To: design team
Subject: kick-off, drum filling machine

Our filling crews work at customers' plants and build their own equipment. They need a semi-automatic machine that reaches over a pallet and fills its four closed-head drums one after another, by weight. We will build 40 a year.

**Load.** The two-way pallet is 1200 square and 135 high. Drums are 585 across, 606 apart, and 878 or 900 high, with lids 15 below the rim. Their G2 openings face the middle, 153 from each pallet centre line.

**Work**
- 200 litres in 75 s, within 0.5 kg. The scale is rated 2000 kg.
- Fill above the liquid, with the outlet at least 20 below the lid.
- One operator. Any hand force stays under 80 N.
- A missed opening must not damage the drum or the machine.
- The descending nozzle may press on a hand with 150 N at most.
- Between drums, catch 50 ml of drips.
- On emergency stop, or loss of air or power, flow stops and nothing falls. The nozzle holds against 80 N sideways.
- Somebody will lean on the outer end with 300 N.

**Place**
- A forklift enters from the right, carrying the pallet 50 above the deck. The deck is at most 150 above the floor.
- No posts at the front or right. Fixed parts reach at most 900 beyond the pallet's left edge.
- Complete machine under 400 kg. For the van, no rigid assembly longer than 1.8 m.
- Indoors, wet floor, wiped down daily. The liquids are water-based, about as dense as water, and do not burn.

**Connections.** 240 V, 10 A; air at 6 bar; product at 2.5 bar from a DN50 pipe ending 3.07 m above the floor. Floor anchors are allowed.

---

**What the brief turns into**

The openings form a 306 mm square, and the nozzle must also get out of the forklift's way. A 900 drum on a 130 deck has its rim at 1165. The cases that size the structure are 300 N at the outer end with the head run out, 2000 kg on the scale, and a nozzle lowered onto a rim.

**Reaching four openings from one corner**

1. *One column at the left rear, with a swinging boom.* A two-post gantry is stiffer, but its second post stands at the right, where the forks enter. Two crossed slides would need a long second track just to park. A swing of ±45° does both jobs.

2. *A carriage along the boom.* The openings lie 914 to 1317 from the pivot. With the nozzle 390 beside the boom and travel of -415 to +485, it covers 691 to 1521. The four drums use only -13° to +6° of swing. For loading, the head parks at the full 45° in mid-travel, behind the drums; at 30° it would still overhang the rear left one. The handle then reaches 1.37 m behind the pallet.

3. *Only the head moves vertically.* Lifting the whole boom means about 160 kg. The slide and head weigh about 250 N, which a small cylinder can lift gently.

**A boom that can be leaned on**

4. *Two 50.8 square tubes, 7.94 wall, 210 apart, in 304.* With 300 N and a 520 N carriage at the tip, each tube bends by 820/2 × 742 = 304 N m. Over 15,200 mm³, with the corners rounded, that is 20 MPa.

5. *Profile rails, one on top of the upper tube and one on the front of the lower.* The pair resists the twist of the offset head. Size 30 is far stronger than the load needs. The seats are ground 0.5 deep after welding and straightening, because welding pulls the tubes.

6. *Two taper roller bearings, 253 apart, on a hollow spindle.* The moment is about 1.96 kN m (boom 0.68, carriage and head 0.76, leaning 0.52, from estimated masses). That puts 7.7 kN on each bearing and 100 MPa in the 60 mm spindle with its 31.75 bore. The bore carries the boom's air and control lines, so none of them wraps round the column.

**Going down gently**

7. *Lift on two 19.05 rods, 200 stroke.* Air acts on the rod side only, 1056 mm². At 3.6 bar it gives 380 N against 250. Going down, 1 bar holds back 106 N, leaving 144 N less seal friction; 0.7 bar would leave 176 N, over the 150 allowed. The head's 170 N, 263 in front of the rods, loads each of the four ball bushes with 170 × 263/54/2 = 414 N. They are rated 2090.

8. *The head floats by 70.* Lowered onto a rim, the nozzle stops 68 short of its lowest point. The head then rises on its own short rail, and a proximity switch sees its hanging screw leave. A spring carries 76 N of the head's 170 N, and 94 N keeps it seated. The jet pushes back with about 5 kg/s × 12.6 m/s = 63 N. Once the nozzle has landed, the slide's own 80 N and the spring drive the slide on with 80 + 76 - 106 = 50 N less seal friction, so the switch trips. A spring of 40 N would leave 14 N, which the seals could hold.

**Stopping the last half kilogram**

9. *The valve sits in the nozzle's mouth.* A ball valve alone would leave the 4.5 litres in the hose free to run out. A PTFE spool on a 316 plug shuts against the cone, pulled by a 600 N spring. Product at 2.5 bar pushes with at most 240 N on the 35 mouth. Because the spring could crush a finger, the controller opens the plug only with the lift down, the head seated and a drum sensed, in hand mode too.

10. *Two openings.* At 5 mm, a 0.25 gap round the spool passes about 26 l/min. At 20 mm, the 397 mm² between its lobes would pass 533 l/min without losses; with pipe and hose I estimate 300. A spring-shut ball valve upstream covers a burst hose.

11. *A tray slides under the nozzle.* Its 74 × 74 × 19 hollow holds 0.10 litre. It is milled from HDPE without seams and comes off by two thumb screws.

**Weighing without a high deck**

12. *Two beams, each 1224 × 200, joined by two tubes.* A full deck of the same 4.76 plate would weigh 56 kg against 18. Shear-beam cells, bolted under blocks between the ribs, keep the deck at 130.

13. *Two 12.7 × 38.1 ribs a beam, S355.* If the pallet's middle board takes 5/8 of the load, the moment is 1.30 kN m. The ribs alone (6145 mm³), sharing it evenly, see 212 MPa.

**What each movement has to work with**

- Swing: by hand; brake 650 N × 0.237 m = 154 N m.
- Travel: by hand; brake 300 N.
- Tray: twin 16 cylinder, throttled, with its own regulator at 3 bar: 240 × 3/6 = 120 N, where 6 bar would push with 240.
- Foot valve: 1178 N of air less the 600 N spring leaves about 570 N to open.
- Ball valve: 60 N m actuator on an F07 pad.

**Lines, hose and failure**

14. Two energy chains serve the carriage and slide. The product hose is 2300 long; I estimate that the furthest position takes 2110. A roller guide on the boom's root leads it.

15. The emergency stop cuts every solenoid and vents the air. Both product valves spring shut, both brakes grip, and a piloted check valve holds the lift. The 24 V load is 1.35 A from a 2.5 A supply.

**Making 40 a year**

- *Frame, boom, enclosures:* laser-cut, sawn and folded stock, TIG-welded. No dedicated dies, so shapes stay flat or simply bent, in stock thicknesses.
- *Carriage, lift, slide:* 6061 plate, milled and anodised, because bores and faces set the guides' alignment.
- *Spindle, cups, valve parts:* turned, with the spindle's bearing seats in one set-up. Wetted metal is 316, except a nut and a washer of 304 on the valve's rod.
- *Scale:* S355, welded and painted.
- *Bought:* bearings, rails, bushes, cylinders, brakes, valves, hose, chains, cells and controls.

**Putting it together**

1. Weld and anchor the column.
2. Fit the lower bearing and seal in the housing on the bench, lower it on the spindle, add the upper bearing, and set the preload with the nut.
3. Bolt on the boom.
4. Slide on the carriage with its lift from the tip. Tighten the rail screws as it runs along.
5. Fit stops, brake bar and tip plate.
6. Fit head, nozzle, guard and tray unit, then chains, handle, button box, hose guide and cabinet.
7. Hang the valves from the plant's pipe and connect the hose.
8. Anchor the floor plates, set in the scale, level it and trim its corners.

For service, the guard's front cap comes off for washing, the hose guide opens at one plate, and the cabinet door lifts off.

**Check against the brief**

| Target | Verdict |
|---|---|
| 200 litres in 75 s | To be tested; 48 s estimated with 4 litres at the slow rate |
| Within 0.5 kg | To be tested; the cells give only 5 µV/kg |
| Scale 2000 kg | To be proof-loaded; cells and feet of 1000 kg each suffice, but the ribs' 212 MPa assumes an even share and a pallet that spreads its load |
| Outlet 20 below lid | Met on the 900 drum with 45; to be measured on the 878 drum, where 23 leaves only 3 for the sag of the loaded scale |
| Above the liquid | Met; the open plug stays about 47 above 200 litres |
| Hand force 80 N | Missed at the overhead hand valve: an estimated 25 N m on a 0.15 m lever is 167 N. Sitting 2.74 m up, it needs a worm gear with a chain wheel, worked from the floor: at 30:1, 30% efficiency and 0.1 m radius, 25/(30 × 0.3 × 0.1) = 28 N. Swing and travel to be tested; hose and chains decide |
| Missed opening | Not shown; the float's 70 leaves only 2 over the 68 for the boom's sag, which has to be worked out, and the float lengthened if it takes more. The contact to be tested |
| Descent 150 N | To be tested; 94 N at first touch, and at most 250 - 106 = 144 N if the switch doesn't stop the lift. The back-pressure is to be trimmed with the nozzle on a force gauge, since the 250 is estimated |
| Drips 50 ml | Met; 100 ml |
| Safe stop | To be tested on the first machine |
| 80 N at the nozzle | To be tested with wet brakes; by their ratings it takes 122 of 154 N m at full reach, and 80 of 300 N along the boom |
| Leaning 300 N | To be tested; tubes and spindle suffice (20 and 100 MPa against about 200 for 304), the spindle's weld in the column cap needs a proof load |
| Forklift, 50 lift | Met; 190 under the hose guide, with the head parked behind the drums |
| Deck 150 | Met; 130 |
| Left side 900 | Met; 775 |
| 400 kg | To be weighed; 340 estimated at first, but drawn volumes and bought parts add up to roughly 370 |
| 1.8 m | Met; column with spindle 1.62 |
| Connections | Met; 10 A breaker and 60 W supply on 240 V, air unit at 6 bar, DN50 pipe up to 3.07 m |
| One operator | To be tried out; over the openings, the grip stays within 0.45 m of the button box |
| Wet floor, daily wiping | Not shown; the frame is 304 and the scale painted, but the boom's rails and the ball bushes are plain bearing steel and need a corrosion-resistant grade. The seals of cabinet and button box need a splash test |
| Cost | Not costed |

Weak spots:
- Nothing senses whether the head is parked. Left at 30° and 200 further in, it overhangs the rear left drum, and the driver has only 8 mm beyond the 50. Switches on swing and travel, with a lamp for the driver, must be added before release.
- The nozzle has about 7 mm all round in a G2 opening, and is aimed by eye.
- The closing plug pushes harder than 150 N, and the tray still with 120 N. Both need their own risk assessment, which must also judge whether the PLC alone may guard the plug.
- At the far handle, about 67 N slips the swing brake, and can press a lowered nozzle against its opening. A stronger caliper is to be worked out.

Open points, not yet in the model that follows:
- Holding up its release: the hand valve's chain gear. To be worked out are its seat on the valve's stem, between the flange bolts, and where its chain hangs clear of the hose guide, which swings past below.
- Also holding it up: the switches on swing and travel with the driver's lamp, corrosion-resistant boom rails and ball bushes, and the stronger swing caliper.

design.py (build123d, millimetres) builds the pieces and their assembly, and ends with product, the parts list, where each made piece names the folder of its shop programs. Its other words: bodies: what moves as one, the first standing still; joins: how the copies of a body hold; joints: a tree, each at 0 in the pose drawn; stops: copies that meet at the end of a range; springs: their two ends; cables: drawn only; order: each copy with the way it comes from, and how far; show: about six seconds of the product at work; stands: false if it is held, hung or bolted down; mounted: what a wall, door or bench holds; carries: the load of its use; yearly: how many are made in a year; spec: the ratings, loads, sizes and flows of such a product; drives: what moves each axis; tools: tool points with their payload. Part 1 of 5:

FILE: design.py
import math

from build123d import *


# ---------------------------------------------------------------- stock and threads
T1, T2, T3, T5, T6, T8, T10, T13, T16, T19 = 1.52, 1.9, 3.04, 4.76, 6.35, 7.94, 9.53, 12.7, 15.88, 19.05  # sheet and plate
PITCH = {4: 0.7, 5: 0.8, 6: 1, 8: 1.25, 10: 1.5, 12: 1.75, 16: 2}  # ISO 261 coarse
CLEAR = {4: 4.5, 5: 5.5, 6: 6.6, 8: 9, 10: 11, 12: 13, 16: 18}  # ISO 273
WASHER_T = 1.6  # ISO 7089 M6 and M8
SUNK_HEAD = 2.24  # ISO 10642 head, in diameters
WELD_GAP = 0.4  # across a plate that is welded into a tube
EDGE_BREAK = 0.3  # on cut edges that a hand meets; drawn sharp

# ---------------------------------------------------------------- scale, pallet and drums
BEAM_L, BEAM_W, BEAM_H, BEAM_Y, DECK_Z = 1224, 200, 42, 512, 130
RIB_L, RIB_H, RIB_MIDDLE, RIB_Y = 1180, 38.1, 490, 50
RIB_Z = DECK_Z - T5 - RIB_H
TIE, TIE_WALL, TIE_L, TIE_X = 50.8, 3.175, 1096, 270  # two tubes make one frame of the beams
TIE_Z = RIB_Z - TIE / 2
CELL_L, CELL_W, CELL_NOSE, CELL_BOLTS = 130, 32, 15, (76.2, 101.6)  # shear beam, bolts from the foot
FOOT_XY, CELL_BLOCK = 468, (57.15, 2 * RIB_Y - T13)  # the block spans from rib to rib
CELL_Z = RIB_Z - CELL_W
FLOOR_L, FLOOR_W, FLOOR_ANCHORS, SOCKET_D, SOCKET_DEEP = 140, 84, (-75, 22), 57, 6  # each foot stands in the socket of a plate with two M10 anchors
FOOT_Z = T13 - SOCKET_DEEP
FOOT_L = 75
BOARD, BOARD_LIFT = (114, 58, 1.6), 9
BOARD_TOP = BOARD_LIFT + BOARD[2]
SUM_BOX, SUM_WALL, SUM_HOLES, SUM_PORT = (175, 85, 36), 3.5, (104, 46), 25
SUM_EARS, SUM_POSTS, SUM_GASKET, SUM_GASKET_FREE = (190, 76), (164, 74), 1.2, 1.5
SUM_PORT_Z, SUM_TERMINAL, SUM_OUTPUT_X = 20, (38, 12.25), -22
PALLET, PLANK_W, PLANK_T, PLANKS, STRINGER_W, STRINGER_H = 1200, 120, 20, 7, 45, 95
DRUM_D, DRUM_H, DRUM_XY, LID_SUNK, BUNG_D, BUNG_R, BUNG_NECK = 585, 900, 303, 15, 56.6, 212, 15
DRUM_Z = DECK_Z + 2 * PLANK_T + STRINGER_H

# ---------------------------------------------------------------- column; x and y count from the pivot from here on
PIVOT_X, PIVOT_Y = -1018, 449
POST, POST_WALL, POST_R = 152.4, 6.35, 9.5  # the square tube of column, pivot housing and root box
POST_IN = POST - 2 * POST_WALL - WELD_GAP
BASE_L, BASE_W, ANCHORS, ANCHOR_SLOT = 310, 300, (200, 224), (60, 18)  # slots for M16 anchors
CHEEK_H, CHEEK_TOE, CHEEK_BLEND = 260, 45, 100
COLUMN_TOP = 1260
BAND_R, BAND_H, BAND_Z, BAND_ARC = 235, 75, 1205, 190
SPIDER_Z, SPIDER_HUB, SPOKE_W, SPOKE_ANGLE = 1228, 215, 44, 60
SWING = 45  # each way
SWING_BUFFER, TRAVEL_BUFFER = (40, 30, 8, 20), (25, 20, 6, 18)  # across, high, thread, stud
LUG_R, LUG_W, LUG_H, LUG_BUFFER_Z = 152, 44, 58, 38
CALIPER_W, JAW, PAD_D, PAD_T, PAD_BITE = 40, 15, 20, 4, 0.3  # the pads are drawn into their track by PAD_BITE, for the springs behind them
SWING_CALIPER, TRAVEL_CALIPER = (T5, 35), (T13, 60)  # the track's thickness, and the pads' distance from the mounting face
SWING_CHAMBER, TRAVEL_CHAMBER = (48, 20), (38, 5)  # across and long

# ---------------------------------------------------------------- pivot: two 32912 back to back
BEARING_D, BEARING_OD, BEARING_T, SEAL_D, SEAL_W = 60, 85, 17, 70, 8
CUP_D, CUP_FLANGE, CUP_FLANGE_T, CUP_L, CUP_SEAT, CUP_PCD = 100, 132, 10, 40, 32, 118
SHAFT_SEAT, CUP_SEAT_D = BEARING_D + 0.02, BEARING_OD - 0.03  # m6 under the lower cone, N7 round both cups
CUP_Z = (1292, 1592)  # the mouths of the lower and the upper cup
SPINDLE_BORE, STUB_D, STUB_L, COLLAR_D, SHOULDER_D = 31.75, 65, 25, 75, 66
SPINDLE_Z = COLUMN_TOP + T19
SPINDLE_SEAT = CUP_Z[0] + CUP_SEAT - BEARING_T - SPINDLE_Z
SPINDLE_L, SPINDLE_THREAD, SPINDLE_PITCH = 336, 25, 2  # the nut bites before the lower cone meets its press seat
SPACER_Z, SPACER_L = CUP_Z[1] - CUP_SEAT + BEARING_T, 17

# ---------------------------------------------------------------- root and boom
ROOT_Z, HOUSING_H, ROOT_H = 1290, 417, 387
PASS_D, PASS_Y, PASS_Z = 25, 16, 364  # cable holes from housing to root box
LID_SCREW_Y, LID_SKIRT, LID_SCREW_DROP = 31, 35, 20
ARM_Z, ARM_L, ARM_W, CALIPER_SCREWS = 1305, 185, 60, 12
BOOM_Z, END_H = 1480, 380
ROOT_X = 1.5 * POST
ROOT_BOLT_Y, ROOT_BOLT_Z, STRIP_W, STRIP_L = 52, 165, 26, 360
TUBE, TUBE_WALL, TUBE_R, TUBE_L, TUBE_GAP = 50.8, 7.938, 10, 1484, 210
TUBE_X = ROOT_X + T13
TIP_X = TUBE_X + TUBE_L
UPPER_Z, LOWER_Z = BOOM_Z + TUBE_GAP / 2, BOOM_Z - TUBE_GAP / 2
UNDER_Z = LOWER_Z - TUBE / 2
PLUG_SCREW, PLUG_CABLE, PLUG_CABLE_D, PLUG_SUNK = 9, 8, 11, 4  # sunk for its weld bead
RAIL_X, RAIL_PITCH, RAIL_HOLES = 1000, 80, 18
RAIL_XS = [RAIL_X + RAIL_PITCH * (k - (RAIL_HOLES - 1) / 2) for k in range(RAIL_HOLES)]
RAIL_W, RAIL_H, RAIL_SINK, BLOCK_H, BLOCK_HOLES = 28, 26, 12, 42, (52, 72)  # size 30 flanged, ISO 12090-1
SEAT_X, SEAT_DEEP = 35, 0.5  # the rails' seats are ground on the welded and straightened boom
SEAT = TUBE / 2 - SEAT_DEEP
CAR_X, TRAVEL_IN, TRAVEL_OUT = 985, 415, 485
STOP_X, STOP_W, STOP_SCREWS, STOP_BUFFER = 585, 30, (30, 46), 23
STOP_FOOT, STOP_H = 63.5, 38.1  # angle 2 1/2 x 1 1/2 x 5/16 inch; its root is drawn sharp
STRIKER_ENDS = (TRAVEL_IN + TRAVEL_BUFFER[1] - STOP_X, STOP_X - TRAVEL_BUFFER[1] - TRAVEL_OUT)  # a bar behind the carriage's front meets the buffers
STRIKER_X, STRIKER_L, STRIKER_W, STRIKER_H, STRIKER_SCREWS = sum(STRIKER_ENDS) / 2, STRIKER_ENDS[1] - STRIKER_ENDS[0], 31.75, 25.4, 40
HANGER_X, HANGER_L, HANGER_H, HANGER_SCREW_Y = 541, 32, 31.75, 11
BAR_L, BAR_Z = 1126, UNDER_Z - HANGER_H - T13
CHAIN_Y, CHAIN_W, CHAIN_H, CHAIN_PITCH, CHAIN_X, CHAIN_LYING, CHAIN_BEND_X = 147, 60, 26, 46, 243, 18, 1315
CHAIN_SCREW_X, CHAIN_SCREW_IN = 23, 11  # in an end link
TRAY_X, TRAY_L, TRAY_W, TRAY_H = 225, 1495, 80, 15
BRACKET_XS, BRACKET_W, BRACKET_Y, BRACKET_H = (266, 852, 1438), 30, 0, 50

# ---------------------------------------------------------------- button box; 22 mm devices to IEC 60947-5-1
BOX_W, BOX_H, BOX_POST, BOX_LID, BOX_PLAY, BOX_DROP = 150, 320, 100, 35, 0.6, 12
BOX_FOAM, BOX_SQUEEZE, SEAL_WASHER_T = (8, 5), 1.5, 1  # the box's rim presses into a strip in the lid
BOX_D = BOX_POST + 2 * T1
BOX_X = TIP_X + T10
BOX_POSTS, BUTTON_COLUMNS, BUTTON_ROWS, BUTTON_HOLE = (120, 270), 70, 58, 22.5

# ---------------------------------------------------------------- hose guide
GUIDE_X, GUIDE_Z, GUIDE_FLANGE, GUIDE_SCREWS = 135, 1482, (100, 130), (72, 100)
GUIDE_TUBE, GUIDE_WALL, GUIDE_L = 63.5, 3.175, 165
GUIDE_Y = -POST / 2 - T10 - GUIDE_L
LOOP_Z, LOOP_H, LOOP_L, GUIDE_POST_W, STRAP_W, STRAP_EYE, STRAP_L = 1370, 161, 174, 85, 45, 68, 106
ROLLER_Y, ROLLER_D, PIN_D, ROD_CHAMFER = 76, 56, 15.875, 0.8
RUNNER_D, RUNNER_BORE, RUNNER_PIN, RUNNER_ROOT, RUNNER_PLAY = 28.575, 9.8, 9.525, 16, 0.5  # the level rollers that carry the hose
RUNNER_L = LOOP_L - STRAP_L - 2 * RUNNER_PLAY
PILOT_DIP, PILOT_RISE = (30, -320, 1420), (-120, -260, 1540)  # the pilot line's slack for the swing hangs in a loop behind the hose

# ---------------------------------------------------------------- carriage; x counts from its middle
CAR_L, CAR_LIP, CAR_FOOT_Z, REAR_Y, REAR_Z = 320, 3, 1280, 47, 1390
FRONT_Y = -SEAT - BLOCK_H  # the front plate's back
FACE_Y = FRONT_Y - T13
CAR_Z = UPPER_Z + SEAT + BLOCK_H  # the top plate's underside
CAR_TOP = CAR_Z + T13
LOW_RUN, HIGH_RUN, PASS_AT = UNDER_Z + T2 + CHAIN_H / 2, CAR_TOP - CHAIN_H / 2, ROOT_Z + PASS_Z  # the cables' levels
TOP_BLOCK_X, LOW_BLOCK_X, EDGE_SCREWS = 74, 105, (-140, -30, 30, 140)
WING_SCREWS, WING_Y, CHAIN_END_X = (-25, 0, 25), 22, -26
STAND_X, STAND_W, STAND_H, STAND_Y, STAND_FOOT, STAND_SCREWS, STAND_SCREW_Y = -105, 110, 131, -70, 38, (-135, -75), -44
RISER_X, RISER_W, RISER_PITCH, RISER_Z, RISER_LINKS, RISER_BEND_Z = -136, 48, 40, (1755, 1702), (7, 10), 2120  # the upright chain
HANDLE_X, HANDLE_Y, HANDLE_Z, HANDLE_TUBE, HANDLE_WALL = 40, 340, 1435, 25.4, 2.4
HANDLE_FOOT, HANDLE_SCREWS = (90, 80), (64, 56)
CRANK_Y = REAR_Y + T13 + T5
CRANK_RUN = HANDLE_Y - CRANK_Y  # at 45 degrees
GRIP_X, GRIP_D, GRIP_R, GRIP_L, GRIP_GAP = 750, 19.05, 33, 136, 1
HUB_X, HUB_Z, HUB_SIZE = -100, 1530, (90, 70, 36)  # air and signal distributor

# ---------------------------------------------------------------- lift
FRAME_IN, FRAME_D, FRAME_TOP = 170, 94, 1650
FRAME_W = FRAME_IN + 2 * T10
FRAME_H = FRAME_TOP - CAR_FOOT_Z - 2 * T13
SIDE_SCREW_ZS, FRAME_SCREW_X = (1310, 1470, 1615), 60
LIFT_Y = FACE_Y - FRAME_D / 2
SHAFT_X, SHAFT_D, BUSH_D, BUSH_L = 62, 19.05, 31.75, 41.275  # 3/4 inch shafts and ball bushes
SHAFT_SOCKET_D, SHAFT_SOCKET, BUSH_SOCKET = SHAFT_D + 0.03, 3, 6.35  # bored sockets locate the shafts in the frame and the bushes in the slide
LIFT_DOWN, LIFT_UP = 170, 30
SLIDE_Z, SLIDE_H, SLIDE_W, SLIDE_TAPER, SLIDE_NOSE = 1474, 82.7, 166, 48, 108
SLIDE_TOP = SLIDE_Z + SLIDE_H + T10
BUSH_BLOCK, BUSH_SCREW_Y, BUSH_SPACER = (41.275, 66.675), 25, (28.575, 2.4)
CYL, CYL_BORE, CYL_ROD, CYL_L, CYL_Z, CYL_SCREWS = 54, 40, 16, 245, 1358, (42, 36)
NOTCH_W, NOTCH_Y, NOTCH_R = 70, 30, 7  # the cylinder's way through the plates
WEB_W, NOSE_W, WEB_SCREW_X = 80, 70, 26
FLOAT = 70  # more than the lift has left when the tip lands on a drum's chime
FLOAT_Z, FLOAT_H, FLOAT_HOLES, FLOAT_RAIL_Z, FLOAT_RAIL_L, FLOAT_SCREW_ZS = 1532, 30, (32, 36), 1503, 160, (1503, 1563)  # size 20 rail
PILLAR_X, PILLAR_Y, PILLAR_L = 48, -298, 160
BRIDGE_Z, BRIDGE_W, BRIDGE_YS, MAST_SCREW_X = SLIDE_TOP + PILLAR_L, 124, (-338, -283), 32
MAST_Y, MAST_Z, MAST_H, MAST_FOOT = BRIDGE_YS[1] + T6, 1700, 270, 45
SPLIT_X, SPLIT_SIZE = -70, (60, 30, 24)  # the slide's distributor
SPRING_X, SPRING_Y, SPRING_D, SPRING_WIRE, SPRING_COILS, SPRING_FREE = -8, -302, 24, 2, 18, 185  # it carries 76 N of the 170 N of head and hose, and drives the slide on when the nozzle has landed; the rest holds the head down against the jet
SWITCH_X, SWITCH_Y, SWITCH_L, SWITCH_GAP, HANGER_SCREW_L = 20, -291, 80, 1, 110  # the sensor sees the tip of the screw that the head hangs on
EAR_Z, EAR_W, EAR_L, EAR_HOLE = BRIDGE_Z - FLOAT - T10, 68, 65, 18
SPRING_L, SWITCH_Z = EAR_Z - SLIDE_TOP, BRIDGE_Z + T13 - HANGER_SCREW_L - SWITCH_GAP

# ---------------------------------------------------------------- head; x and y count from the nozzle
HEAD_Y, HEAD, HEAD_WALL, HEAD_R, HEAD_Z, HEAD_L = -390, 82.55, 6.35, 9, 1488, 280
NOSE_Y = HEAD_Y + HEAD / 2 + FLOAT_H
INLET_Z, INLET_NOTCH, WINDOW_W, WINDOW_L, WINDOW_Z, WEEP_Z = 1500, 62, 36, 56, 1730, 1540
CAP_SCREWS, GLAND_Z, GLAND_SCREW_Y = 62, 1575, 24
BODY_D, BODY_Z, BODY_BORE, BODY_DEEP, BODY_PCD = 63, 1441, 40, 85, 53
PACKING_D, PACKING_L, PACKING_LIP, STEM_D, STEM_HOLE, STEM_IN, STEM_THREAD = 16, 12, 0.5, 9.525, 11, 14, 22
INLET_D, INLET_BORE, INLET_NOSE, INLET_SEAT, INLET_L, FERRULE_D = 54, 36, 42, 23, 100, 64  # ISO 2852 2 inch ferrule
BEAD_PCD, BEAD_D = 56.5, 3.175  # the ferrule's gasket groove
NOZZLE_D, NOZZLE_BORE, NOZZLE_FLANGE, SPIGOT_L, TIP_Z = 42, 31.75, 8, 11, 1267  # lowered, the mouth is 45 under the lid, and 23 under that of an 878 drum to ISO 15750-2
MOUTH_D, THROAT_D, THROAT_L = 35, 33, 48  # a seat cone, then the bore that guides the spool
PLUG_FOOT, PLUG_L, PLUG_D, PLUG_T, PLUG_FLATS, PLUG_HUB = 8, 50, 40, 4, 36, 14
LAND_GAP, LOBE_GAP, LOBE_FLAT, LOBE_L = 0.25, 0.1, 9.5, 21
DRIBBLE, OPENING = 5, 20  # at 2.5 bar: 26 litres a minute round the land, 300 between the lobes
NOZZLE_L = BODY_Z - TIP_Z - PLUG_FOOT
CORD, GROOVE_W, GROOVE_DEEP, SPIGOT_RING_Z = 2, 2.65, 1.6, 5.5  # O-ring to ISO 3601
HUB_RING, HUB_RING_Z = 10.5, 12  # a second O-ring seals the spool on the plug's hub
RAM_Z, RAM_BORE, RAM_W, RAM_RODS = 1738, 50, 64, 46.5  # the valve cylinder; RAM_Z is the end of its rod
RAM_RESERVE = 2  # stroke that is left when the valve is shut, so that the spring bears on the seat
RAM_ARCH, RAM_DIP = (98, 5), (-38, 47, -25)  # its tubes' slack for the float: y and z of the crest, x, y and z of the dip, z from the port
STEM_L = RAM_Z - TIP_Z - PLUG_L + 2 * STEM_IN
GUARD, GUARD_T, GUARD_FRONT, GUARD_SEAM, GUARD_CUT, PROBE_XY, PROBE_D, PROBE_PITCH, PROBE_L = 155, 30, 41, 15, 70, (56, 55), 12, 1, 55
GUARD_BORE, GUARD_NOTCH, GUARD_NOTCH_R, GUARD_CAP_X = 66, (28, 64), 7, 48  # the nozzle and the float rail rise through the guard
GUARD_DROP, GUARD_POST_XS, GUARD_POST_Y = 30, (-14, 48), 104  # it hangs on the slide by two spacers
GUARD_Z = SLIDE_Z - T10 - GUARD_DROP - GUARD_T

# ---------------------------------------------------------------- drip catcher; x runs toward the nozzle
DRIP_ANGLE, DRIP_STROKE, DRIP_Z, DRIP_BEND = -25, 120, 1223, 12
DRIP_TOP = DRIP_Z + T8
HOOD_X, HOOD_L, HOOD_W, HOOD_H, HOOD_FOOT, HOOD_SCREWS = -284, 208, 106, 70, 20, (10, 70)
PAN_X, PAN, PAN_H, PAN_BACK, PAN_Z, PAN_SCREW_Y, PAN_SCREW_Z = -DRIP_STROKE, 80, 22, 38, 1228, 15, 30
PAN_WALL, PAN_R = 3, 8
TUBE_CLIP_R = 7.5
TWIN_X, TWIN_L, TWIN_W, TWIN_H, TWIN_SCREWS = -171, 173, 54, 21, (-30, -140)
DRIP_ARM_X, DRIP_ARM_W, DRIP_ARM_H, DRIP_SCREW_X, DRIP_SCREW_Z = -132, 54, 92, 14, 1302

# ---------------------------------------------------------------- supply: DN50, flanges to EN 1092-1 PN16
STACK_X, PIPE_D, PIPE_WALL, PIPE_TOP, PORT_D = -83, 60.325, 3.9, 3069, 50
FLANGE_D, FLANGE_T, FLANGE_PCD, PIPE_SET_BACK = 165, 18, 125, 5
GASKET_BORE, GASKET_T, GASKET_FREE = 61, 2, 2.4  # as squeezed and as sold
VALVE_Z, VALVE_L, HAND_Z, HAND_L, BALL_D = 2280, 260, 2744, 200, 80
LEVER_Y, LEVER_CRANK = 58, 42
PAD_X, PAD_PCD, DRIVE_SQUARE = -120, 70, 17  # ISO 5211 F07
GASKET_ZS = (VALVE_Z - VALVE_L / 2 - GASKET_T, VALVE_Z + VALVE_L / 2, HAND_Z - HAND_L / 2 - GASKET_T, HAND_Z + HAND_L / 2)
SPOOL_L = GASKET_ZS[2] - GASKET_ZS[1] - GASKET_T - 2 * PIPE_SET_BACK
FEED_L = PIPE_TOP - GASKET_ZS[3] - GASKET_T - PIPE_SET_BACK
HOSE_D, HOSE_SWEEP, HOSE_FLANGE_L, HOSE_TAIL_L = 55, 300, 190, 135

# ---------------------------------------------------------------- cabinet; its own z points out through the door
CAB_W, CAB_H, CAB_D, CAB_Z, CAB_LIP, CAB_SCREWS, CAB_RAIL_H = 400, 380, 196, 580, 16, (330, 320), 40
DOOR_D, DOOR_GAP, DOOR_SWING, HINGE_Y, HINGE_R, LOCK_X = 18, 2, 199, 120, 5, 160
CAB_PASS_Y, GLAND_XS, GLAND_DEPTH, EARTH_XY = -124, (-150, -115, -80, -45), 50, (-110, -150)
PANEL, PANEL_Y, PANEL_POSTS, PANEL_LIFT, DIN_Y, DIN_L = (350, 250), 20, (326, 226), 10, 70, 310
PANEL_TOP = PANEL_LIFT + T6
DOOR_SEAL, DOOR_SEAL_WALL, DOOR_SEAL_IN = (10, 21.5), 1.5, 4.5  # hollow, squeezed by 3
DUCT, DUCT_FOAM = (86, 43), (10, 11)  # seals the cable way from cabinet to column
PEG_X, PEG_Y, PEG_L = 120, CAB_H / 2 - CAB_LIP - 4, 30  # under the roof's lip, they keep the shut door on its pins
CLIP_R, CLIP_YZ = 11, (-115, 150)  # holds the leads to the door
DOOR_LOOP_X, DOOR_LOOP_Z, TERMINAL_LOOP_Y = -60, 184, -45  # their slack for the door's swing hangs in loops
ISLAND_Y, ISLAND_SIZE = -45, (150, 60, 50)
TERMINAL_Y, TERMINAL_CUT, ISOLATOR_XY = 80, (138, 68), (-110, 22)  # cut-out to IEC 61554

# ---------------------------------------------------------------- turned outlines, as (radius, z)
SPINDLE_OUTLINE = [(STUB_D / 2 - 1, -STUB_L), (STUB_D / 2, 1 - STUB_L), (STUB_D / 2, 0), (COLLAR_D / 2, 0), (COLLAR_D / 2, 8), (SEAL_D / 2, 8),
                   (SEAL_D / 2, SPINDLE_SEAT - 4.5), (SEAL_D / 2 - 1, SPINDLE_SEAT - 2.5), (SHOULDER_D / 2, SPINDLE_SEAT - 2.5), (SHOULDER_D / 2, SPINDLE_SEAT),
                   (SHAFT_SEAT / 2, SPINDLE_SEAT), (BEARING_D / 2, SPINDLE_L - 1.5), (BEARING_D / 2 - 1.5, SPINDLE_L)]
SPINDLE_WAIST = [(SHAFT_SEAT / 2, SPINDLE_SEAT + BEARING_T), (BEARING_D / 2 - 0.5, SPINDLE_SEAT + BEARING_T + 3), (BEARING_D / 2 - 0.5, SPINDLE_L - 64), (BEARING_D / 2, SPINDLE_L - 61)]  # between the seats
SPINDLE_ROOM = [(SPINDLE_BORE / 2 + 2, -STUB_L), (SPINDLE_BORE / 2, 3 - STUB_L), (SPINDLE_BORE / 2, SPINDLE_L - 3), (SPINDLE_BORE / 2 + 2, SPINDLE_L)]  # flared for the cables
CUP_OUTLINE = [(CUP_FLANGE / 2 - 0.5, 0), (CUP_FLANGE / 2, 0.5), (CUP_FLANGE / 2, CUP_FLANGE_T), (CUP_D / 2 - 0.03, CUP_FLANGE_T), (CUP_D / 2 - 0.03, CUP_L - 1), (CUP_D / 2 - 1, CUP_L)]
CUP_BORE = [(BEARING_OD / 2 + 0.6, 0), (CUP_SEAT_D / 2, 1), (CUP_SEAT_D / 2, CUP_SEAT), (BEARING_OD / 2 - 3, CUP_SEAT), (BEARING_OD / 2 - 3, CUP_L)]
SPACER_OUTLINE = [(SHOULDER_D / 2, 0), (SHOULDER_D / 2, 2.5), (SEAL_D / 2, 2.5), (SEAL_D / 2, SPACER_L - 2), (SEAL_D / 2 - 1, SPACER_L)]
SPACER_BORE = [(BEARING_D / 2 + 0.55, 0), (BEARING_D / 2 + 0.05, 0.5), (BEARING_D / 2 + 0.05, SPACER_L)]
ROLLER_OUTLINE = [(ROLLER_D / 2 - 2, 0), (ROLLER_D / 2, 2), (ROLLER_D / 2, LOOP_H - 2.5), (ROLLER_D / 2 - 2, LOOP_H - 0.5)]
ROLLER_BORE = [(16.272 / 2, z) for z in (0, LOOP_H - 0.5)]  # 41/64 inch
BODY_L = GLAND_Z - BODY_Z
BODY_OUTLINE = [(BODY_D / 2 - 0.5, 0), (BODY_D / 2, 0.5), (BODY_D / 2, BODY_L - 0.5), (BODY_D / 2 - 0.5, BODY_L)]
BODY_ROOM = [(NOZZLE_D / 2 + 0.6, 0), (NOZZLE_D / 2, 1.5), (NOZZLE_D / 2, SPIGOT_L + 1), (BODY_BORE / 2, SPIGOT_L + 1), (BODY_BORE / 2, BODY_DEEP), (STEM_HOLE / 2, BODY_DEEP),
             (STEM_HOLE / 2, BODY_L - PACKING_L), (PACKING_D / 2, BODY_L - PACKING_L), (PACKING_D / 2, BODY_L - 1), (PACKING_D / 2 + 0.5, BODY_L)]
INLET_OUTLINE = [(INLET_NOSE / 2 - 0.6, 0), (INLET_NOSE / 2 - 0.1, 0.5), (INLET_NOSE / 2 - 0.1, 14), (INLET_D / 2, 20), (INLET_D / 2, INLET_L - 4.7), (FERRULE_D / 2, INLET_L - 2.85), (FERRULE_D / 2, INLET_L)]
INLET_ROOM = [(INLET_BORE / 2, 0), (INLET_BORE / 2, INLET_L - 30), (23.75, INLET_L)]
NOZZLE_OUTLINE = [(NOZZLE_D / 2 - 0.5, 0), (NOZZLE_D / 2, 0.5), (NOZZLE_D / 2, NOZZLE_L - NOZZLE_FLANGE), (BODY_D / 2, NOZZLE_L - NOZZLE_FLANGE), (BODY_D / 2, NOZZLE_L),
                  (NOZZLE_D / 2 - 0.05, NOZZLE_L), (NOZZLE_D / 2 - 0.05, NOZZLE_L + SPIGOT_L - 1), (NOZZLE_D / 2 - 0.55, NOZZLE_L + SPIGOT_L)]
NOZZLE_ROOM = [(MOUTH_D / 2, 0), (THROAT_D / 2, MOUTH_D - THROAT_D), (THROAT_D / 2, THROAT_L), (NOZZLE_BORE / 2, THROAT_L + 2), (NOZZLE_BORE / 2, NOZZLE_L + SPIGOT_L)]
PLUG_OUTLINE = [(PLUG_D / 2 - 1, 0), (PLUG_D / 2, 1), (PLUG_D / 2, PLUG_T), (PLUG_HUB / 2 - 0.03, PLUG_T), (PLUG_HUB / 2 - 0.03, PLUG_L - 0.5), (PLUG_HUB / 2 - 0.5, PLUG_L)]
LAND_D = THROAT_D - 2 * LAND_GAP
SPOOL_OUTLINE = [(PLUG_FLATS / 2, PLUG_T), (PLUG_FLATS / 2, PLUG_FOOT + MOUTH_D - PLUG_FLATS), (LAND_D / 2, PLUG_FOOT + MOUTH_D - LAND_D), (LAND_D / 2, 17.5),  # seat cone and land
                 (9, 27.5), (9, 29.5), (THROAT_D / 2 - LOBE_GAP, 38), (THROAT_D / 2 - LOBE_GAP, PLUG_L - 1), (THROAT_D / 2 - 1, PLUG_L)]  # neck and guide
SPOOL_ROOM = [(PLUG_HUB / 2 + 0.6, PLUG_T), (PLUG_HUB / 2, PLUG_T + 1.5), (PLUG_HUB / 2, PLUG_L)]
STEM_OUTLINE = [(3.2, 0), (4, 0.8), (4, STEM_THREAD + 2), (STEM_D / 2, STEM_THREAD + 4), (STEM_D / 2, STEM_L - STEM_THREAD - 4), (4, STEM_L - STEM_THREAD - 2), (4, STEM_L - 0.8), (3.2, STEM_L)]

# ---------------------------------------------------------------- places and features
UP, DOWN, RIGHT, LEFT, BACK, FRONT = (0, 0, 1), (0, 0, -1), (1, 0, 0), (-1, 0, 0), (0, 1, 0), (0, -1, 0)
ACROSS = {UP: RIGHT, DOWN: RIGHT, FRONT: RIGHT, BACK: LEFT, RIGHT: BACK, LEFT: FRONT}
RISING, HANGING, CUT = (Align.CENTER, Align.CENTER, Align.MIN), (Align.CENTER, Align.CENTER, Align.MAX), Mode.SUBTRACT


def at(x=0, y=0, z=0, way=UP):
    """A place whose own z points that way."""
    return Plane((x, y, z), x_dir=ACROSS[way], z_dir=way).location


def pm(offset, middle=0):
    return (middle - offset, middle + offset)


def grid(xs, ys, zs, way=UP):
    """A place at each combination; any of the three may be one number."""
    xs, ys, zs = [v if isinstance(v, (tuple, list)) else (v,) for v in (xs, ys, zs)]
    return [at(x, y, z, way) for x in xs for y in ys for z in zs]


def corners(size, z, x=0, y=0, way=UP):
    return grid(pm(size[0] / 2, x), pm(size[1] / 2, y), z, way)


def circle_of_four(pcd, z, way=UP, start=0):
    return [Rot(0, 0, start + 90 * k) * at(pcd / 2, 0, z, way) for k in range(4)]


def holes(d, depth, places):
    with Locations(*places):
        Cylinder(d / 2, depth, align=HANGING, mode=CUT)


def blind_threads(d, depth, places):
    """Tapped to depth; the tap drill goes three pitches further."""
    core, drilled = round(d - PITCH[d] + 0.01, 1), depth + 3 * PITCH[d]
    holes(d, depth, places)
    holes(core, drilled, places)
    with Locations(*[p * Pos(0, 0, -drilled) for p in places]):
        Cone(0, core / 2, core / 2 / math.tan(math.radians(59)), align=HANGING, mode=CUT)


def lead_in(d, size, places):
    with Locations(*places):
        Cone(d / 2, d / 2 + size, size, align=HANGING, mode=CUT)


def sunk_holes(d, depth, places):
    holes(CLEAR[d], depth, places)
    lead_in(CLEAR[d], (SUNK_HEAD * d - CLEAR[d]) / 2, places)


def boss(d, height, places):
    with Locations(*places):
        Cylinder(d / 2, height, align=RISING)


def slab(x, y, z, mode=Mode.ADD):
    """A block; each size is (from, to), or a length about 0."""
    spans = [v if isinstance(v, tuple) else pm(v / 2) for v in (x, y, z)]
    with Locations(tuple(sum(s) / 2 for s in spans)):
        Box(*(abs(b - a) for a, b in spans), mode=mode)


def half_section(outline, room=None):
    room = room or [(0, outline[0][1]), (0, outline[-1][1])]
    with BuildSketch(Plane.XZ) as section:
        Polygon(*outline, *room[::-1], align=None)
    return section.sketch


def tube_section(size, wall, radius, plane=Plane.XY):
    with BuildSketch(plane) as section:
        RectangleRounded(size, size, radius)
        RectangleRounded(size - 2 * wall, size - 2 * wall, radius - wall, mode=CUT)
    return section.sketch


def fold(edge, width, height, t, wings=0, radius=None):
    """Bends a wall up from an edge of a sheet. The edge's x points off the sheet, and z = 0 is the outer face. Wings close the corners of a box."""
    r = radius or t
    with BuildSketch(Plane(edge * Plane.XZ.location)) as bend:
        with Locations((0, r + t)):
            Circle(r + t)
            Circle(r, mode=CUT)
        Rectangle(r + t, r + t, align=(Align.MIN, Align.MIN), mode=Mode.INTERSECT)
        with Locations((r, r + t)):
            Rectangle(t, height - r - t, align=(Align.MIN, Align.MIN))
    extrude(bend.sketch, amount=width / 2, both=True)
    if wings:
        with Locations(edge * Pos(r + t / 2, 0, height)):
            Box(t, width + 2 * wings, height - r - 2 * t, align=HANGING)


def pan(length, width, t, heights, radius=None):
    """A floor with walls on +x, +y, -x and -y, to outside sizes; a height of 0 leaves that side open. Gives the four edges."""
    # Corner seams and reliefs are welded shut after bending; drawn open
    r = radius or t
    inset = [r + t if h else 0 for h in heights]
    xs, ys = (inset[2] - length / 2, length / 2 - inset[0]), (inset[3] - width / 2, width / 2 - inset[1])
    slab(xs, ys, (0, t))
    spots = [(xs[1], sum(ys) / 2), (sum(xs) / 2, ys[1]), (xs[0], sum(ys) / 2), (sum(xs) / 2, ys[0])]
    edges = [Pos(*spot) * Rot(0, 0, 90 * k) for k, spot in enumerate(spots)]
    for k, height in enumerate(heights):
        if height:
            span = xs if k % 2 else ys
            fold(edges[k], span[1] - span[0], height, t, r - 0.2 if heights[k - 1] and heights[k - 3] else 0, r)
    return edges


PIVOT = Pos(PIVOT_X, PIVOT_Y)
CAR = PIVOT * Pos(CAR_X, 0)
NOZZLE = CAR * Pos(0, HEAD_Y)
DRIP = NOZZLE * Rot(0, 0, DRIP_ANGLE)
STACK = PIVOT * Pos(STACK_X, HEAD_Y)
CABINET = PIVOT * at(-POST / 2 - T10, 0, CAB_Z, LEFT)
DOOR = CABINET * Pos(0, 0, CAB_D + DOOR_GAP + DOOR_D)  # its outer face
SUMMING = at(0, RIB_MIDDLE, DECK_Z - T5, DOWN)
BUTTONS = PIVOT * at(BOX_X + BOX_D, 0, BOOM_Z - BOX_DROP, RIGHT)
CELLS = [Pos(0, y) * Rot(0, 0, turn) * Pos(FOOT_XY, 0) for y in pm(FOOT_XY) for turn in (180, 0)]
SUM_PORTS = grid(-SUM_BOX[0] / 2, (-SUM_PORT, 0, SUM_PORT), SUM_PORT_Z, LEFT) + grid(SUM_BOX[0] / 2, pm(SUM_PORT), SUM_PORT_Z, RIGHT)
BUTTON_SPOTS = grid(pm(BUTTON_COLUMNS / 2), [BUTTON_ROWS * (2 - k) for k in range(5)], 0)
LIT_SPOTS, SELECTOR_SPOTS, EMERGENCY_SPOT = [BUTTON_SPOTS[k] for k in (0, 5, 3)], [BUTTON_SPOTS[k] for k in (1, 2, 4, 6, 7, 8)], BUTTON_SPOTS[9]
TRAY_SCREW_YS = pm(CHAIN_W / 2 - CHAIN_SCREW_IN)
RISER_SCREW_XS = pm(RISER_W / 2 - CHAIN_SCREW_IN, RISER_X)
PILLARS = grid(pm(PILLAR_X), PILLAR_Y, 0) + grid(SPRING_X, SPRING_Y, 0)  # the third guides the spring
BLOCK_XS = {x: [side + hole for side in pm(x) for hole in pm(BLOCK_HOLES[0] / 2)] for x in (TOP_BLOCK_X, LOW_BLOCK_X)}


# ================================================================ scale
def make_weigh_beam():  # built open side up
    with BuildPart() as beam:
        pan(BEAM_L, BEAM_W, T5, [BEAM_H] * 4, radius=9)
        holes(4, T5, corners(SUM_EARS, T5, 0, BEAM_Y - RIB_MIDDLE))
    return beam.part


def make_beam_rib():
    with BuildPart() as rib:
        with BuildSketch(Plane.YZ):
            Rectangle(T13, RIB_H)
        extrude(amount=RIB_L / 2, both=True)
    return rib.part


def make_cell_block():
    with BuildPart() as block:
        with BuildSketch():
            Rectangle(*CELL_BLOCK)
        extrude(amount=RIB_H / 2, both=True)
        blind_threads(12, 22, grid(pm((CELL_BOLTS[1] - CELL_BOLTS[0]) / 2), FOOT_XY - RIB_MIDDLE, -RIB_H / 2, DOWN))
    return block.part


TIE_PORTS = [at(TIE / 2, -FOOT_XY, 0, RIGHT), at(-TIE / 2, RIB_MIDDLE + SUM_PORT, 0, LEFT)]


def make_cross_tie():  # a front cell's lead runs through it
    with BuildPart() as tie:
        extrude(tube_section(TIE, TIE_WALL, 2 * TIE_WALL, Plane.XZ), amount=TIE_L / 2, both=True)
        holes(PASS_D, TIE_WALL, TIE_PORTS)
    return tie.part


def make_floor_plate():  # its origin lies under the foot
    with BuildPart() as plate:
        with BuildSketch():
            with Locations(((FLOOR_W - FLOOR_L) / 2, 0)):
                RectangleRounded(FLOOR_L, FLOOR_W, 8)
        extrude(amount=T13)
        holes(SOCKET_D, SOCKET_DEEP, grid(0, 0, T13))
        holes(CLEAR[10], T13, grid(FLOOR_ANCHORS[0], pm(FLOOR_ANCHORS[1]), T13))
    return plate.part


def make_summing_board():
    with BuildPart() as board:
        with BuildSketch():
            Rectangle(*BOARD[:2])
        extrude(amount=BOARD[2])
        holes(4.3, BOARD[2], corners(SUM_HOLES, BOARD[2]))
    return board.part


# ================================================================ column
def make_base_plate():
    with BuildPart() as plate:
        with BuildSketch():
            RectangleRounded(BASE_L, BASE_W, 4)
            with GridLocations(*ANCHORS, 2, 2):
                SlotOverall(*ANCHOR_SLOT, mode=CUT)
            Circle(PASS_D / 2, mode=CUT)  # drain
        extrude(amount=T13)
    return plate.part


def make_column():
    with BuildPart() as column:
        extrude(tube_section(POST, POST_WALL, POST_R), amount=COLUMN_TOP - T13)
        holes(PASS_D, POST_WALL, grid(-POST / 2, pm(PASS_Y), CAB_Z + CAB_PASS_Y - T13, LEFT))
        holes(6, POST_WALL, grid(pm(45), POST / 2, CAB_Z - T13, BACK))  # for the air unit
    return column.part


def make_cheek():
    with BuildPart() as cheek:
        with BuildSketch() as outline:
            Polygon((-BASE_L / 2, 0), (BASE_L / 2, 0), (BASE_L / 2, CHEEK_TOE), (POST / 2, CHEEK_H), (-POST / 2, CHEEK_H), (-BASE_L / 2, CHEEK_TOE), align=None)
            fillet(outline.vertices().group_by(Axis.Y)[1], CHEEK_BLEND)
        extrude(amount=T6)
    return cheek.part


def make_column_cap():
    with BuildPart() as cap:
        with BuildSketch():
            RectangleRounded(POST, POST, POST_R)
            Circle((STUB_D + WELD_GAP) / 2, mode=CUT)
        extrude(amount=T19)
    return cap.part


def make_spindle():
    with BuildPart() as spindle:
        revolve(half_section(SPINDLE_OUTLINE[:-2] + SPINDLE_WAIST + SPINDLE_OUTLINE[-2:], SPINDLE_ROOM), Axis.Z)
    return spindle.part


def make_spider():
    with BuildPart() as spider:
        with BuildSketch():
            RectangleRounded(SPIDER_HUB, SPIDER_HUB, 30)
            with Locations((20, 0)):
                Rectangle(SPIDER_HUB, SPIDER_HUB, align=(Align.MIN, Align.CENTER), mode=CUT)
            with Locations(*[Rot(0, 0, angle) for angle in (180, *pm(SPOKE_ANGLE, 180))]):
                Rectangle(BAND_R + 10, SPOKE_W, align=(Align.MIN, Align.CENTER))
            Circle(BAND_R, mode=Mode.INTERSECT)
            RectangleRounded(POST, POST + WELD_GAP, POST_R - 2, mode=CUT)
        extrude(amount=T16)
    return spider.part


def make_brake_band():
    with BuildPart() as band:
        with BuildSketch(Plane.XZ):
            with Locations((BAND_R, 0)):
                Rectangle(T5, BAND_H, align=(Align.MIN, Align.MIN))
        revolve(axis=Axis.Z, revolution_arc=BAND_ARC)
    return band.part


def make_stop_lug():
    with BuildPart() as lug:
        with BuildSketch():
            Rectangle(LUG_W, LUG_H, align=(Align.CENTER, Align.MIN))
        extrude(amount=T19)
        fillet(lug.edges().filter_by(Axis.Z).group_by(Axis.Y)[-1], 8)
        holes(8, T19, grid(0, LUG_BUFFER_Z, T19))
    return lug.part


def make_cabinet_rail():
    with BuildPart() as rail:
        with BuildSketch():
            RectangleRounded(CAB_W, CAB_RAIL_H, 2)
        extrude(amount=T10)
        holes(8, T10, grid(pm(CAB_SCREWS[0] / 2), 0, T10))
    return rail.part


def make_cabinet():
    with BuildPart() as cabinet:
        edges = pan(CAB_W, CAB_H - 2 * T1, T1, [CAB_D - 2 * T1, 0] * 2)
        for edge in edges[::2]:  # lips for the lock and the hinge side
            fold(edge * Pos(2 * T1, 0, CAB_D - 2 * T1) * Rot(0, -90, 0), CAB_H - 2 * T1, CAB_LIP, T1)
        holes(CLEAR[8], T1, corners(CAB_SCREWS, T1))
        holes(7.1, T1, corners(PANEL_POSTS, T1, 0, PANEL_Y))
        holes(5, T1, grid(*EARTH_XY, T1))
        holes(PASS_D, T1, grid(pm(PASS_Y), CAB_PASS_Y, T1))
    return cabinet.part


def make_cabinet_roof():  # built inside up; its lip completes the gasket's seat
    with BuildPart() as roof:
        lip, edge = CAB_W - 2 * CAB_LIP - WELD_GAP, CAB_D - 2 * T1
        with BuildSketch():
            RectangleRounded(CAB_W, CAB_D, 2 * T1, align=(Align.CENTER, Align.MIN))
        extrude(amount=T1)
        slab(lip, (edge, CAB_D), (0, T1), CUT)
        for x in pm(lip / 2 + 1):  # bend reliefs
            slab(pm(1, x), (edge - T1, CAB_D), (0, T1), CUT)
        fold(Pos(0, edge) * Rot(0, 0, 90), lip, CAB_LIP, T1)
    return roof.part


def make_cabinet_floor():
    with BuildPart() as floor:
        add(make_cabinet_roof())
        holes(16.2, T1, grid([-x for x in GLAND_XS], GLAND_DEPTH, T1))
    return floor.part


def make_cabinet_door():  # built open side up
    with BuildPart() as door:
        pan(CAB_W, CAB_H, T1, [DOOR_D] * 4)
        holes(BUTTON_HOLE, T1, grid(LOCK_X, 0, T1) + grid(ISOLATOR_XY[0], -ISOLATOR_XY[1], T1))
        holes(5, T1, grid(EARTH_XY[0], -EARTH_XY[1], T1))
        holes(6, T1, grid(pm(PEG_X), -PEG_Y, T1))
        slab(TERMINAL_CUT[0], pm(TERMINAL_CUT[1] / 2, -TERMINAL_Y), (0, T1), CUT)
    return door.part


def make_mounting_panel():
    with BuildPart() as panel:
        with BuildSketch():
            RectangleRounded(*PANEL, 3)
        extrude(amount=T6)
        holes(CLEAR[5], T6, corners(PANEL_POSTS, T6))
        holes(4, T6, grid(pm(DIN_L / 2 - 10), DIN_Y - PANEL_Y, T6) + grid(pm(ISLAND_SIZE[0] / 2 - 6), ISLAND_Y - PANEL_Y, T6))
    return panel.part


# ================================================================ pivot and root
def make_pivot_housing():
    with BuildPart() as housing:
        extrude(tube_section(POST, POST_WALL, POST_R), amount=HOUSING_H)
        holes(PASS_D, POST_WALL, grid(POST / 2, pm(PASS_Y), PASS_Z, RIGHT))
        holes(5, POST_WALL, grid(-POST / 2, pm(LID_SCREW_Y), HOUSING_H - LID_SCREW_DROP, LEFT))
    return housing.part


def make_housing_lid():  # built upside down; its skirt hangs behind the housing
    with BuildPart() as lid:
        slab(POST, POST, (0, T3))
        fillet(lid.edges().filter_by(Axis.Z).group_by(Axis.X)[-1], POST_R)
        fold(Pos(-POST / 2, 0) * Rot(0, 0, 180), POST, LID_SKIRT, T3, radius=4)
        holes(CLEAR[5], T3, grid(-POST / 2 - 4 - T3, pm(LID_SCREW_Y), T3 + LID_SCREW_DROP, LEFT))
    return lid.part


def make_bulkhead():
    with BuildPart() as plate:
        with BuildSketch():
            RectangleRounded(POST_IN, POST_IN, 5)
            Circle(CUP_D / 2, mode=CUT)
        extrude(amount=T16)
        lead_in(CUP_D, 1, grid(0, 0, T16))
        holes(6, T16, circle_of_four(CUP_PCD, T16, start=45))
    return plate.part


def make_bearing_cup():
    with BuildPart() as cup:
        revolve(half_section(CUP_OUTLINE, CUP_BORE), Axis.Z)
        holes(CLEAR[6], CUP_FLANGE_T, circle_of_four(CUP_PCD, 0, DOWN, 45))
    return cup.part


def make_seal_spacer():
    with BuildPart() as spacer:
        revolve(half_section(SPACER_OUTLINE, SPACER_BORE), Axis.Z)
    return spacer.part


def make_brake_arm():  # its origin lies over the band
    with BuildPart() as arm:
        root = BAND_R + T5 / 2 - POST / 2
        slab((root - ARM_L, root), ARM_W, (0, T13))
        fillet(arm.edges().filter_by(Axis.Z).group_by(Axis.X)[0], 12)
        holes(8.5, T13, grid(pm(CALIPER_SCREWS), 0, T13))  # wide, to centre the caliper on the band
    return arm.part


def make_stop_fin():
    with BuildPart() as fin:
        with BuildSketch():
            Rectangle(LUG_W, LUG_W, align=(Align.CENTER, Align.MAX))
        extrude(amount=T13)
        fillet(fin.edges().filter_by(Axis.Z).group_by(Axis.Y)[0], 8)
    return fin.part


def make_root_box():
    with BuildPart() as box:
        extrude(tube_section(POST, POST_WALL, POST_R), amount=ROOT_H)
        middle = BOOM_Z - ROOT_Z
        holes(PASS_D, POST_WALL, grid(-POST / 2, pm(PASS_Y), PASS_Z, LEFT))
        holes(PASS_D, POST_WALL, grid(pm(PASS_Y), POST / 2, LOW_RUN - ROOT_Z, BACK))  # to the chain
        holes(PASS_D, POST_WALL, grid(POST / 2, 0, UPPER_Z - ROOT_Z, RIGHT) + grid(GUIDE_X - POST, -POST / 2, GUIDE_Z - ROOT_Z, FRONT))
        holes(CLEAR[10], POST_WALL, grid(POST / 2, pm(ROOT_BOLT_Y), (middle, *pm(ROOT_BOLT_Z, middle)), RIGHT))
        holes(6, POST_WALL, grid(pm(GUIDE_SCREWS[0] / 2, GUIDE_X - POST), -POST / 2, pm(GUIDE_SCREWS[1] / 2, GUIDE_Z - ROOT_Z), FRONT))
    return box.part


def make_nut_strip():
    with BuildPart() as strip:
        with BuildSketch():
            RectangleRounded(STRIP_W, STRIP_L, 2)
        extrude(amount=T13)
        holes(10, T13, grid(0, (0, *pm(ROOT_BOLT_Z)), T13))
    return strip.part


def make_lid_bar():
    with BuildPart() as bar:
        with BuildSketch():
            Rectangle(STRIP_W, POST_IN)
        extrude(amount=T6)
        holes(5, T6, grid(0, pm(LID_SCREW_Y), T6))
    return bar.part


def make_root_lid():
    with BuildPart() as lid:
        with BuildSketch():
            RectangleRounded(POST - 2, POST, POST_R)
        extrude(amount=T3)
        holes(CLEAR[5], T3, grid(0, pm(LID_SCREW_Y), T3))
    return lid.part


def make_root_floor():
    with BuildPart() as floor:
        with BuildSketch():
            RectangleRounded(POST_IN, POST_IN, 5)
            Circle(PASS_D / 2, mode=CUT)  # drain
        extrude(amount=T3)
    return floor.part


# ================================================================ boom
def make_root_plate():
    with BuildPart() as plate:
        with BuildSketch():
            RectangleRounded(POST, END_H, 2)
            with GridLocations(1, TUBE_GAP, 1, 2):
                Circle(PASS_D / 2, mode=CUT)  # cable way and vent
        extrude(amount=T13)
        sunk_holes(10, T13, grid(pm(ROOT_BOLT_Y), (0, *pm(ROOT_BOLT_Z)), T13))
    return plate.part

def make_upper_tube():
    with BuildPart() as tube:
        extrude(tube_section(TUBE, TUBE_WALL, TUBE_R, Plane.YZ), amount=TUBE_L)
        slab((SEAT_X, TUBE_L), TUBE, (SEAT, TUBE / 2), CUT)
        holes(8, TUBE_WALL, grid([x - TUBE_X for x in RAIL_XS], 0, TUBE / 2))
        holes(6, TUBE_WALL, grid([x for screw in STOP_SCREWS for x in pm(STOP_X + screw, CAR_X - TUBE_X)], -TUBE / 2, 0, FRONT))
    return tube.part


def make_lower_tube():
    with BuildPart() as tube:
        extrude(tube_section(TUBE, TUBE_WALL, TUBE_R, Plane.YZ), amount=TUBE_L)
        slab((SEAT_X, TUBE_L), (-TUBE / 2, -SEAT), TUBE, CUT)
        holes(8, TUBE_WALL, grid([x - TUBE_X for x in RAIL_XS], -TUBE / 2, 0, FRONT))
        holes(6, TUBE_WALL, grid(pm(HANGER_X, CAR_X - TUBE_X), pm(HANGER_SCREW_Y), -TUBE / 2, DOWN))
    return tube.part


def make_tube_plug():
    with BuildPart() as plug:
        with BuildSketch():
            RectangleRounded(*[TUBE - 2 * TUBE_WALL - WELD_GAP] * 2, 1.5)  # its corners centre it in the tube
        extrude(amount=T13)
        holes(8, T13, [at(v, v, T13) for v in pm(PLUG_SCREW)])
        holes(PLUG_CABLE_D, T13, grid(PLUG_CABLE, -PLUG_CABLE, T13))
    return plug.part


def make_tip_plate():
    with BuildPart() as plate:
        with BuildSketch():
            RectangleRounded(POST, END_H, 2)
        extrude(amount=T10)
        sunk_holes(8, T10, [at(v, y + v, T10) for y in pm(TUBE_GAP / 2) for v in pm(PLUG_SCREW)])
        holes(PLUG_CABLE_D, T10, grid(PLUG_CABLE, TUBE_GAP / 2 - PLUG_CABLE, T10))
        holes(5, T10, corners(BOX_POSTS, T10, 0, -BOX_DROP))
    return plate.part


def make_brake_bar():
    with BuildPart() as bar:
        with BuildSketch(Plane.YZ):
            Rectangle(TUBE, T13)
        extrude(amount=BAR_L / 2, both=True)
        holes(CLEAR[6], T13, grid(pm(HANGER_X), pm(HANGER_SCREW_Y), T13 / 2))
    return bar.part


def make_bar_hanger():
    with BuildPart() as hanger:
        with BuildSketch(Plane.YZ):
            Rectangle(TUBE, HANGER_H)
        extrude(amount=HANGER_L / 2, both=True)
        holes(CLEAR[6], HANGER_H, grid(0, pm(HANGER_SCREW_Y), HANGER_H / 2))
    return hanger.part


def make_stop_bracket():  # x = 0 is the face that takes the buffer
    with BuildPart() as bracket:
        slab((0, STOP_FOOT), STOP_W, (0, T8))
        slab((0, T8), STOP_W, (0, STOP_H))
        holes(CLEAR[6], T8, grid(STOP_SCREWS, 0, T8))
        holes(TRAVEL_BUFFER[2], T8, grid(0, 0, STOP_BUFFER, LEFT))
    return bracket.part


def make_tray_bracket():  # its origin lies under the chain
    with BuildPart() as bracket:
        slab(BRACKET_W, (BRACKET_Y - CHAIN_Y, TRAY_W / 2), (0, T6))
        fold(Pos(0, TRAY_W / 2) * Rot(0, 0, 90), BRACKET_W, BRACKET_H, T6, radius=12)
        holes(4, T6, grid(0, TRAY_SCREW_YS, T6))
    return bracket.part


def make_chain_tray():
    with BuildPart() as tray:
        pan(TRAY_L, TRAY_W, T2, [0, TRAY_H] * 2)
        holes(CLEAR[4], T2, grid(BRACKET_XS[0] - TRAY_X - TRAY_L / 2, TRAY_SCREW_YS, T2))
    return tray.part


def make_button_box():
    with BuildPart() as box:
        less = 2 * (T1 + BOX_PLAY)
        pan(BOX_W - less, BOX_H - less, T1, [BOX_D - T1 - BOX_FOAM[1] + BOX_SQUEEZE] * 4)
        holes(CLEAR[5], T1, corners(BOX_POSTS, T1))
        holes(PLUG_CABLE_D, T1, grid(PLUG_CABLE, TUBE_GAP / 2 - PLUG_CABLE + BOX_DROP, T1))
    return box.part


def make_button_lid():
    with BuildPart() as lid:
        pan(BOX_W, BOX_H, T1, [BOX_LID] * 4)
        holes(CLEAR[5], T1, corners(BOX_POSTS, T1))
        holes(BUTTON_HOLE, T1, [Pos(0, 0, T1) * spot for spot in BUTTON_SPOTS])
    return lid.part


# ================================================================ hose guide
def make_guide_flange():
    with BuildPart() as flange:
        with BuildSketch():
            RectangleRounded(*GUIDE_FLANGE, 2)
            Circle(PASS_D / 2, mode=CUT)
        extrude(amount=T10)
        sunk_holes(6, T10, corners(GUIDE_SCREWS, T10))
    return flange.part


def make_guide_arm():
    with BuildPart() as arm:
        extrude(tube_section(GUIDE_TUBE, GUIDE_WALL, 2 * GUIDE_WALL), amount=GUIDE_L)
    return arm.part


def make_guide_post():
    with BuildPart() as post:
        with BuildSketch():
            Rectangle(GUIDE_POST_W, LOOP_H, align=(Align.CENTER, Align.MIN))
        extrude(amount=T10)
        holes(PASS_D, T10, grid(-15, GUIDE_Z - LOOP_Z, T10))  # for the pilot line
    return post.part


def make_guide_strap():
    with BuildPart() as strap:
        with BuildSketch():
            Rectangle(STRAP_W, ROLLER_Y, align=(Align.CENTER, Align.MAX))
            with Locations((0, -ROLLER_Y)):
                Circle(STRAP_EYE / 2)
            with Locations((0, -STRAP_L)):
                Rectangle(STRAP_EYE, STRAP_EYE, align=(Align.CENTER, Align.MAX), mode=CUT)
                Rectangle(RUNNER_PIN + WELD_GAP, 2 * RUNNER_ROOT, mode=CUT)  # the runner's pin is welded in and ground flush
        extrude(amount=T10)
        sunk_holes(8, T10, grid(0, -ROLLER_Y, T10))
    return strap.part


def make_runner_pin():
    with BuildPart() as pin:
        length = LOOP_L - STRAP_L + RUNNER_ROOT
        with BuildSketch():
            Circle(RUNNER_PIN / 2)
        extrude(amount=length)
        chamfer(pin.edges().filter_by(GeomType.CIRCLE), ROD_CHAMFER / 2)
        blind_threads(5, 10, [at(z=length)])
    return pin.part


def make_hose_runner():
    return round_tube(RUNNER_D, (RUNNER_D - RUNNER_BORE) / 2, RUNNER_L)


def make_hose_keeper():
    with BuildPart() as keeper:
        with BuildSketch():
            RectangleRounded(STRAP_W, LOOP_H + 2 * T10 + 6, 2)
        extrude(amount=T5)
        holes(CLEAR[5], T5, grid(0, pm((LOOP_H + T10) / 2), T5))
    return keeper.part
